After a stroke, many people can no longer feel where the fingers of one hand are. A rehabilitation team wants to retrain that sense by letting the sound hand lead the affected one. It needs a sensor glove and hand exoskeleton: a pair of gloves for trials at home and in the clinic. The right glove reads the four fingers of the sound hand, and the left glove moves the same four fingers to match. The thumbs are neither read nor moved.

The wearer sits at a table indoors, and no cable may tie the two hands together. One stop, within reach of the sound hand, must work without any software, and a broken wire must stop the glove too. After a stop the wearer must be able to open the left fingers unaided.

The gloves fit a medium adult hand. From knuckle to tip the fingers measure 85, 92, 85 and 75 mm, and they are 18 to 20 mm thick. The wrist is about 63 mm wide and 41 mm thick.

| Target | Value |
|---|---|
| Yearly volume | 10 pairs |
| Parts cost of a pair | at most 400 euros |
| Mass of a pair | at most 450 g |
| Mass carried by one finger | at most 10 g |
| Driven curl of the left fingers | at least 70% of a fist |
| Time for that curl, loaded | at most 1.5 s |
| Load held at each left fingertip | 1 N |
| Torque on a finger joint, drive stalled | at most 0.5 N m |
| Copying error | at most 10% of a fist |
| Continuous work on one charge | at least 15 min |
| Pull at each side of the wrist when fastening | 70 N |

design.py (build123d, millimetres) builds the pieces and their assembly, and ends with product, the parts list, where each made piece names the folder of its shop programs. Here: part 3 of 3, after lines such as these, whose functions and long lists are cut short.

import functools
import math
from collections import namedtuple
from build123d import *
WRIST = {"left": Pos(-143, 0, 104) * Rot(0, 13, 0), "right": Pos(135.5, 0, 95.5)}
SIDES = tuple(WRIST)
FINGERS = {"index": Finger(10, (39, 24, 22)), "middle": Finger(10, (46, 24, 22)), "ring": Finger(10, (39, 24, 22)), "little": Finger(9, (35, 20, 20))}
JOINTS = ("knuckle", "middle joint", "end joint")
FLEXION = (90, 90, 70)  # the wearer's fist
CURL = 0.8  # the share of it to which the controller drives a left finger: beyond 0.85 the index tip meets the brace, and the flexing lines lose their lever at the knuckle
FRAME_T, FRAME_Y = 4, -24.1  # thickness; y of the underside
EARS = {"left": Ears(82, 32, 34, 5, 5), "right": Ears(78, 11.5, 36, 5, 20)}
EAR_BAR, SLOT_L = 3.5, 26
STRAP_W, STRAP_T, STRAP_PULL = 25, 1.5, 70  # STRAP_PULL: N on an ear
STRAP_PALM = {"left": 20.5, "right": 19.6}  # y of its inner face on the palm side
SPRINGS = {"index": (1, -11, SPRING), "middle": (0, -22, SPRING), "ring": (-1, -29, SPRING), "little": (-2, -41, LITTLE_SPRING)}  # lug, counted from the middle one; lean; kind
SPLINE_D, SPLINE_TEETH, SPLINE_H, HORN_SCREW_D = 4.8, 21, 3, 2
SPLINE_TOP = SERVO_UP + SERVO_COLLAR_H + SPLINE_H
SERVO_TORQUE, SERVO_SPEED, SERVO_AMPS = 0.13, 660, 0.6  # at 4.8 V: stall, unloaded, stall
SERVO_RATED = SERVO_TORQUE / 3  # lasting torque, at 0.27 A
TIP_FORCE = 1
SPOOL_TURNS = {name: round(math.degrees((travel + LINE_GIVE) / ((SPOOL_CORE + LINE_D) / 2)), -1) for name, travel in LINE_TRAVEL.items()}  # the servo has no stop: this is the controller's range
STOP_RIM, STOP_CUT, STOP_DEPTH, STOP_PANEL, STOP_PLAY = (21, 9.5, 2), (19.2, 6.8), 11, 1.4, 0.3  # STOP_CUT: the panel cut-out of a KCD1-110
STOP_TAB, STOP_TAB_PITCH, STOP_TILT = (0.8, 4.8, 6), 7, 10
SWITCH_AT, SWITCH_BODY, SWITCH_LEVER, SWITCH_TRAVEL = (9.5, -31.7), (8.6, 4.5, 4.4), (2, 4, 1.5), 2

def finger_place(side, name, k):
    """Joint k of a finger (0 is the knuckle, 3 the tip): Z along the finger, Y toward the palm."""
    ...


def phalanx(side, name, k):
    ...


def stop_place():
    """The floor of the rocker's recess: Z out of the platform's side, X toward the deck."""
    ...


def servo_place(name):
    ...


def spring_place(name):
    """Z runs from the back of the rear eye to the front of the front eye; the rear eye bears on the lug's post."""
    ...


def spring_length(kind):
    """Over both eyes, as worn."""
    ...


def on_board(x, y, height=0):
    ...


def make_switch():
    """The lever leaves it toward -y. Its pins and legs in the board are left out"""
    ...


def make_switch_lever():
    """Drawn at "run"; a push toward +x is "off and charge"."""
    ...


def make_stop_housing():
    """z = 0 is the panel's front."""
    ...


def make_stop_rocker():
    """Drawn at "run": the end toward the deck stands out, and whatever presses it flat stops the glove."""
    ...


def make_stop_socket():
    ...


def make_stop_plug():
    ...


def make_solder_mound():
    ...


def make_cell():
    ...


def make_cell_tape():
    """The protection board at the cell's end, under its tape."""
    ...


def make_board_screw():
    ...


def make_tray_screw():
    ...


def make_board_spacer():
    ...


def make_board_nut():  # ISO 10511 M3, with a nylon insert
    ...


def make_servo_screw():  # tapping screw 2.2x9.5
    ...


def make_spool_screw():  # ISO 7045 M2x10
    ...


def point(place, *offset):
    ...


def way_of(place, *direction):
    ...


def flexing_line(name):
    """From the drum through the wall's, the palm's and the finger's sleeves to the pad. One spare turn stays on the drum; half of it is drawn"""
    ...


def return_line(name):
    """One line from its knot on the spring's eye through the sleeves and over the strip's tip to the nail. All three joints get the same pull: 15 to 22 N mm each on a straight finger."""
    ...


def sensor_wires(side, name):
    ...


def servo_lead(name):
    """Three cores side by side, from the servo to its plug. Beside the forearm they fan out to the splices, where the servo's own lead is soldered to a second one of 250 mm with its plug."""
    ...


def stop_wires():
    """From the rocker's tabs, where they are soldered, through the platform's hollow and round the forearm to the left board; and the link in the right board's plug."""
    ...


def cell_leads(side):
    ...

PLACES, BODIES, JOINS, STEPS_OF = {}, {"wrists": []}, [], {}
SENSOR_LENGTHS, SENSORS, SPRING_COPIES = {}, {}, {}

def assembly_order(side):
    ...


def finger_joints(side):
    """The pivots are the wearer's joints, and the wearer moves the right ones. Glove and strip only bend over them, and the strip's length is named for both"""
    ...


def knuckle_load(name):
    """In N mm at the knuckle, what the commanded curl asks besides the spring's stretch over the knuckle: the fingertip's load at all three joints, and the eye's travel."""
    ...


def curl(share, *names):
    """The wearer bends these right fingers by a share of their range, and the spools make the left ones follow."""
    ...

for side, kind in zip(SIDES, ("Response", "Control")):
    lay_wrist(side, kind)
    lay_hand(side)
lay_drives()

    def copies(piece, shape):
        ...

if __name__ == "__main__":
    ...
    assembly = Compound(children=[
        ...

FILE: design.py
        *copies("Switch", make_switch()),  # Switch
        *copies("Switch lever", make_switch_lever()),  # Switch lever
        *copies("Stop housing", make_stop_housing()),  # Stop housing
        *copies("Stop rocker", make_stop_rocker()),  # Stop rocker
        *copies("Stop socket", make_stop_socket()),  # Stop socket
        *copies("Stop plug", make_stop_plug()),  # Stop plug
        *copies("Solder mound", make_solder_mound()),  # Solder mound
        *copies("Cell", make_cell()),  # Cell
        *copies("Cell tape", make_cell_tape()),  # Cell tape
        *copies("Board screw", make_board_screw()),  # Board screw
        *copies("Tray screw", make_tray_screw()),  # Tray screw
        *copies("Board spacer", make_board_spacer()),  # Board spacer
        *copies("Board nut", make_board_nut()),  # Board nut
        *copies("Servo screw", make_servo_screw()),  # Servo screw
        *copies("Spool screw", make_spool_screw()),  # Spool screw
    ])

    GLOVE = {"bought": "stretch liner glove, size M", "material": "fabric", "finish": "#1d2023 fabric"}
    SENSOR = {"bought": "flex sensor 4.5 inch, 15 kilohm flat to 145 bent", "material": "polyimide film", "finish": "#e6d3b3 plastic", "flexible": True}
    SERVO = {"bought": "continuous-rotation micro servo 9 g, 4.8 V, 110 rpm, 0.6 A and 0.13 N m at stall"}
    ESP = {"bought": "ESP32 development board, 30 pins, USB-C, 5 V"}
    HEADER = {"bought": "servo header, 3 pins at 2.54 mm, 3 A"}
    CELL = {"bought": "high-rate lithium polymer pouch cell 503450, 3.7 V, 800 mAh, 10 C, 40 milliohm, with 8 A protection board and thermal cut-out"}
    SWITCH = {"bought": "slide switch SPDT, 8.6 x 4.4, 2 mm travel, lever 4, right angle, 0.1 A"}
    STOP = {"bought": "slim rocker switch KCD1-110, 21 x 9.5, cut-out 19.2 x 6.8, 1-pole, 6 A", "material": "PA6"}
    BLACK_PRINT = {"material": "PLA", "finish": "#2b2b2e plastic"}
    TAPE = {"material": "fabric", "finish": "#141416 fabric"}  # loop tape and hook tape
    WIRE = {"material": "stainless steel 304", "finish": "stainless steel", "flexible": True}
    numbered = list(enumerate(FINGERS, 1))

    product = {
        "name": "REX0 sensor glove and hand exoskeleton",
        "yearly": 10,
        "pieces": {
            "Thumb brace": {"folder": "thumb_brace", "material": "PLA", "finish": "white plastic"},
            "Response frame": {"folder": "response_frame", **BLACK_PRINT},
            "Control frame": {"folder": "control_frame", **BLACK_PRINT},
            "Response tray": {"folder": "response_tray", **BLACK_PRINT},
            "Control tray": {"folder": "control_tray", **BLACK_PRINT},
            "Spool": {"folder": "spool", **BLACK_PRINT},
            "Spool cap": {"folder": "spool_cap", **BLACK_PRINT},
            "Spool cover": {"folder": "spool_cover", "material": "PLA", "finish": "white plastic"},
            "Guide bridge": {"folder": "guide_bridge", **BLACK_PRINT},
            "Plain bridge": {"folder": "plain_bridge", **BLACK_PRINT},
            "Response strap": {"folder": "response_strap", **TAPE},
            "Control strap": {"folder": "control_strap", **TAPE},
            "Response hook tab": {"folder": "response_hook_tab", **TAPE},
            "Control hook tab": {"folder": "control_hook_tab", **TAPE},
            "Spool patch": {"folder": "spool_patch", "material": "PET", "finish": "#a4a4aa plastic"},
            "Cell pad": {"folder": "cell_pad", "material": "foam", "finish": "white foam"},
            "Guide sleeve": {"folder": "guide_sleeve", "material": "brass C360", "finish": "nickel"},
            "Return spring": {"folder": "return_spring", **WIRE},
            "Little return spring": {"folder": "little_return_spring", **WIRE},
            "Carrier board": {"folder": "carrier_board", "material": "FR4", "finish": "#0c7a55 plastic"},
            **{f"{side.title()} arm form": {"bought": f"{side} forearm form, stands for the wearer", "material": "expanded polystyrene", "finish": "#c4825f paint", "prop": True, "grams": 25} for side in SIDES},
            **{piece: GLOVE for piece in PLACES if "glove" in piece.lower()},
            **{piece: SENSOR for piece in SENSOR_LENGTHS},
            "Sensor pins": {**SENSOR, "material": "phosphor bronze", "finish": "tin"},
            "Line knot": {"bought": "braided polyethylene fishing line 0.3 mm, 200 N, knot", "material": "HDPE", "finish": "#8fa3b0 plastic"},
            **{piece: {"bought": "clear polyester heat-shrink tube 5 mm, wall 0.15, shrunk on a flat mandrel", "material": "PET", "finish": "clear"} for piece in PLACES if piece.endswith("sheath")},
            "Pin solder": {"bought": "lead-free solder on two wire ends", "material": "tin", "finish": "tin"},
            "Heat shrink": {"bought": "heat-shrink tube 4.8 mm, 14 long", "material": "rubber", "finish": "#303033 plastic"},
            "Lead splice": {"bought": "heat-shrink tube 2.4 mm, 12 long", "material": "rubber", "finish": "black plastic"},
            **{piece: {"bought": "hot-melt glue, one drop", "material": "EVA", "finish": "#8d9bb8 plastic"} for piece in ("Line anchor", "Little line anchor")},
            **{piece: {"bought": "hot-melt glue, EVA resin, one drop", "material": "EVA", "finish": "#565c68 plastic"} for piece in PLACES if piece.endswith(" glue")},
            "Solder mound": {"bought": "lead-free solder on a wire pad", "material": "tin", "finish": "tin", "grams": 0.2},
            "Switch": {**SWITCH, "material": "zinc steel", "finish": "zinc steel", "grams": 0.4},
            "Switch lever": {**SWITCH, "material": "acetal (POM)", "finish": "black plastic", "grams": 0.05},
            "Stop housing": {**STOP, "finish": "black plastic", "grams": 1.8},
            "Stop rocker": {**STOP, "finish": "#d01820 plastic", "grams": 0.4},
            "Stop socket": {"bought": "JST SH header SM02B-SRSS-TB, 2 ways, 1 A", "material": "PA6", "finish": "white plastic"},
            "Stop plug": {"bought": "JST SH housing SHR-02V-S, 2 ways, 1 A", "material": "PA6", "finish": "white plastic"},
            "Servo case": {**SERVO, "material": "PC", "finish": "#1238a0 plastic", "grams": 8.3},
            "Servo output": {**SERVO, "material": "acetal (POM)", "finish": "white plastic", "grams": 0.2,
                             "threads": [{"male": False, "d": HORN_SCREW_D, "pitch": 0.4, "from": [0, 0, SPLINE_TOP], "to": [0, 0, SPLINE_TOP - SPLINE_H - 1.5]}]},
            "Servo horn": {**SERVO, "material": "acetal (POM)", "finish": "white plastic", "grams": 0.2},
            "Servo plug": {"bought": "servo plug, JR, 3 ways, 2.54 mm pitch, 3 A", "material": "PA6", "finish": "black plastic", "grams": 0.4},
            "Servo header": {**HEADER, "material": "PBT-GF30", "finish": "black plastic"},
            "Servo header pins": {**HEADER, "material": "brass", "finish": "gold"},
            "Controller socket": {"bought": "socket strip, 15 ways at 2.54 mm, 8.5 mm high, 3 A", "material": "PBT-GF30", "finish": "black plastic", "grams": 0.7},
            "Controller": {**ESP, "material": "FR4", "finish": "#26272d plastic", "grams": 6.5},
            "Controller metal": {**ESP, "material": "nickel silver", "finish": "nickel", "grams": 3},
            "Controller red lamp": {**ESP, "material": "PC", "finish": "#ff2a3a plastic"},
            "Controller blue lamp": {**ESP, "material": "PC", "finish": "#3a6bff plastic"},
            "Battery socket": {"bought": "Molex Pico-Lock 2.0 header 205338-0002, 2 ways, 6.5 A", "material": "PA6", "finish": "white plastic"},
            "Battery plug": {"bought": "Molex Pico-Lock 2.0 housing 205341-0002, 2 ways, 6.5 A", "material": "PA6", "finish": "white plastic"},
            "Cell": {**CELL, "material": "foil pouch, lithium polymer", "finish": "silver foil", "grams": 18},
            "Cell tape": {**CELL, "material": "circuit board under polyimide tape", "finish": "#e8b008 plastic", "grams": 2},
            "Board screw": {"bought": "ISO10642 M3x12", "finish": "blackened steel"},
            "Tray screw": {"bought": "ISO10642 M3x16", "finish": "blackened steel"},
            "Board spacer": {"bought": "spacer 6 x 3.2 x 2", "material": "aluminium 6061-T6", "finish": "aluminium"},
            "Board nut": {"bought": "ISO10511 M3", "finish": "blackened steel"},
            "Servo screw": {"bought": "TAPPING 2.2x9.5"},
            "Spool screw": {"bought": "ISO7045 M2x10"},
        },
        "bodies": BODIES,
        "joins": JOINS,
        "joints": [*({"name": f"{name} spool", "type": "hinge", "on": "wrists", "moves": f"{name} spool", "at": list((WRIST["left"] * servo_place(name)).position),
                      "axis": [0, 1, 0], "range": [0, SPOOL_TURNS[name]]} for name in FINGERS), *finger_joints("left"), *finger_joints("right"),
                   *({"name": f"{side} switch", "type": "slide", "on": "wrists", "moves": f"{side} switch", "at": list((WRIST[side] * on_board(*SWITCH_AT, SWITCH_BODY[2] / 2)).position),
                      "axis": list(way_of(WRIST[side], 1, 0, 0)), "range": [0, SWITCH_TRAVEL]} for side in SIDES),
                   {"name": "stop", "type": "hinge", "on": "wrists", "moves": "stop", "at": list(point(WRIST["left"] * stop_place(), 0, 0, STOP_RIM[2] / 2)),
                    "axis": list(way_of(WRIST["left"] * stop_place(), 0, 1, 0)), "range": [0, 2 * STOP_TILT]}],

        "drives": [{"joint": f"{name} spool", "by": [f"Servo case-{n}", f"Servo output-{n}"], "rated": SERVO_RATED, "peak": SERVO_TORQUE, "speed": SERVO_SPEED} for n, name in numbered],
        # One line curls all three joints, and the wearer's finger shares the turn among them: on a limp one the knuckle leads. Here each takes a fixed share
        "couples": [{"follows": f"left {name} {joint}", "drive": f"{name} spool", "ratio": CURL * FLEXION[k] / SPOOL_TURNS[name], "cable": True} for name in FINGERS for k, joint in enumerate(JOINTS)],
        "springs": [{"copy": SPRING_COPIES[name], "from": ["wrists", list(point(WRIST["left"] * spring_place(name), 0, 0, 0))],
                     "to": [phalanx("left", name, 0), list(point(WRIST["left"] * spring_place(name), 0, 0, spring_length(kind)))]} for name, (_, _, kind) in SPRINGS.items()],
        "tools": [{"on": BODIES[phalanx("left", name, 2)][0], "at": list((WRIST["left"] * finger_place("left", name, 3)).position), "payload_kg": TIP_FORCE / 10} for name in FINGERS],
        # Rails, the same on each glove. VBAT: 3.2 to 4.2 V from the cell through its 8 A protection, a 6.5 A plug, a 5 A fuse and the main transistor; 2.2 A with four fingers at their
        # rated load, 4.6 A with four servos stalled on an empty cell, which then loses 0.9 W. +5V: 3 A, from the boost converter; it doesn't leave the board. SERVO: +5V through a second transistor.
        # VIN: the controller's supply, from +5V through a diode or from its USB-C socket, which so can't reach the servos. +3V3: 0.6 A, from the controller's regulator.
        # Servos (left): SERVO, 0.27 A each at the rated load and 0.6 A at stall, each behind a resettable fuse that holds 0.75 A and opens at 1.5. Each has its driver inside,
        # and a three-core lead to a header S1 to S4 with a PWM output. There is no brake or fan.
        # Flex sensors: +3V3 through the strip and 47 k to ground, 0.1 mA each; two wires to a pad pair, and on to an analogue input. A bent strip gives 0.8 V, a broken wire 0 V.
        # Stop: the red rocker on the platform, by two wires to J12, and the slide switch on the board are in series with the main transistor's gate. Either of them, or a broken wire,
        # parts converter and servos from the cell. At "off" the slide switch also starts a 0.28 A charger that the USB-C socket feeds, so the cell's plug stays mated.
        # SERVO is on only while the controller's loop toggles a heartbeat pin, and drops 0.2 s after a hang. The controller stops that pin when the radio is lost, a strip reads
        # under 0.4 V, the cell under 3.2 V (as at a stop), or a spool has run for 0.3 s and its strip hasn't changed: that is less than the spool's spare turn. Only the web application
        # starts it again. The right glove never starts it, so its headers are dead; and with the right glove switched off, the left one stops too.
        "cables": [*(line(name) for name in FINGERS for line in (flexing_line, return_line)), *(core for name in FINGERS for core in servo_lead(name)),
                   *(wire for side in SIDES for name in FINGERS for wire in sensor_wires(side, name)), *(lead for side in SIDES for lead in cell_leads(side)), *stop_wires()],
        "order": [{"put": ["Left arm form-1", "Right arm form-1"]}] + assembly_order("left") + assembly_order("right"),
        "show": [{"move": curl(0.6, "index"), "seconds": 0.8}, {"move": {**curl(0, "index"), **curl(0.6, "middle")}, "seconds": 0.8},
                 {"move": {**curl(0, "middle"), **curl(0.6, "ring", "little")}, "seconds": 0.9}, {"move": curl(0, *FINGERS), "seconds": 0.9},
                 {"move": curl(0.7, *FINGERS), "seconds": 1.3}, {"move": curl(0, *FINGERS), "seconds": 1.3}],
        "stands": False,
        "mounted": ["Left arm form-1", "Right arm form-1"],
        # The loads are those of pulling a strap tight: on each frame's ear, from where it goes through the tray to the wrist, and over the platform's thinner cheek.
        "spec": {"grams": 410, "volts": 3.7,
                 "loads": [*({"on": f"{kind} frame-1", "newtons": STRAP_PULL, "way": [0, 1, 0], "at": list(point(WRIST[side], (EARS[side].over - EAR_BAR) / 2, FRAME_Y - FRAME_T, EARS[side].middle))}
                             for side, kind in zip(SIDES, ("Response", "Control"))),
                           {"on": "Thumb brace-1", "newtons": round(STRAP_PULL * math.sqrt(2)), "way": list(way_of(WRIST["left"], 1, -1, 0).normalized()),
                            "at": list(point(WRIST["left"], EAR_BAR + STRAP_T + 2 - EARS["left"].over / 2, STRAP_PALM["left"] - 2, EARS["left"].middle))}],
                 "work": [{"drive": f"{name} spool", "by": "motor", "out": f"left {name} knuckle", "travel": CURL * FLEXION[0], "newtons": knuckle_load(name), "rated": 1000 * SERVO_RATED}
                          for name in FINGERS]},
    }
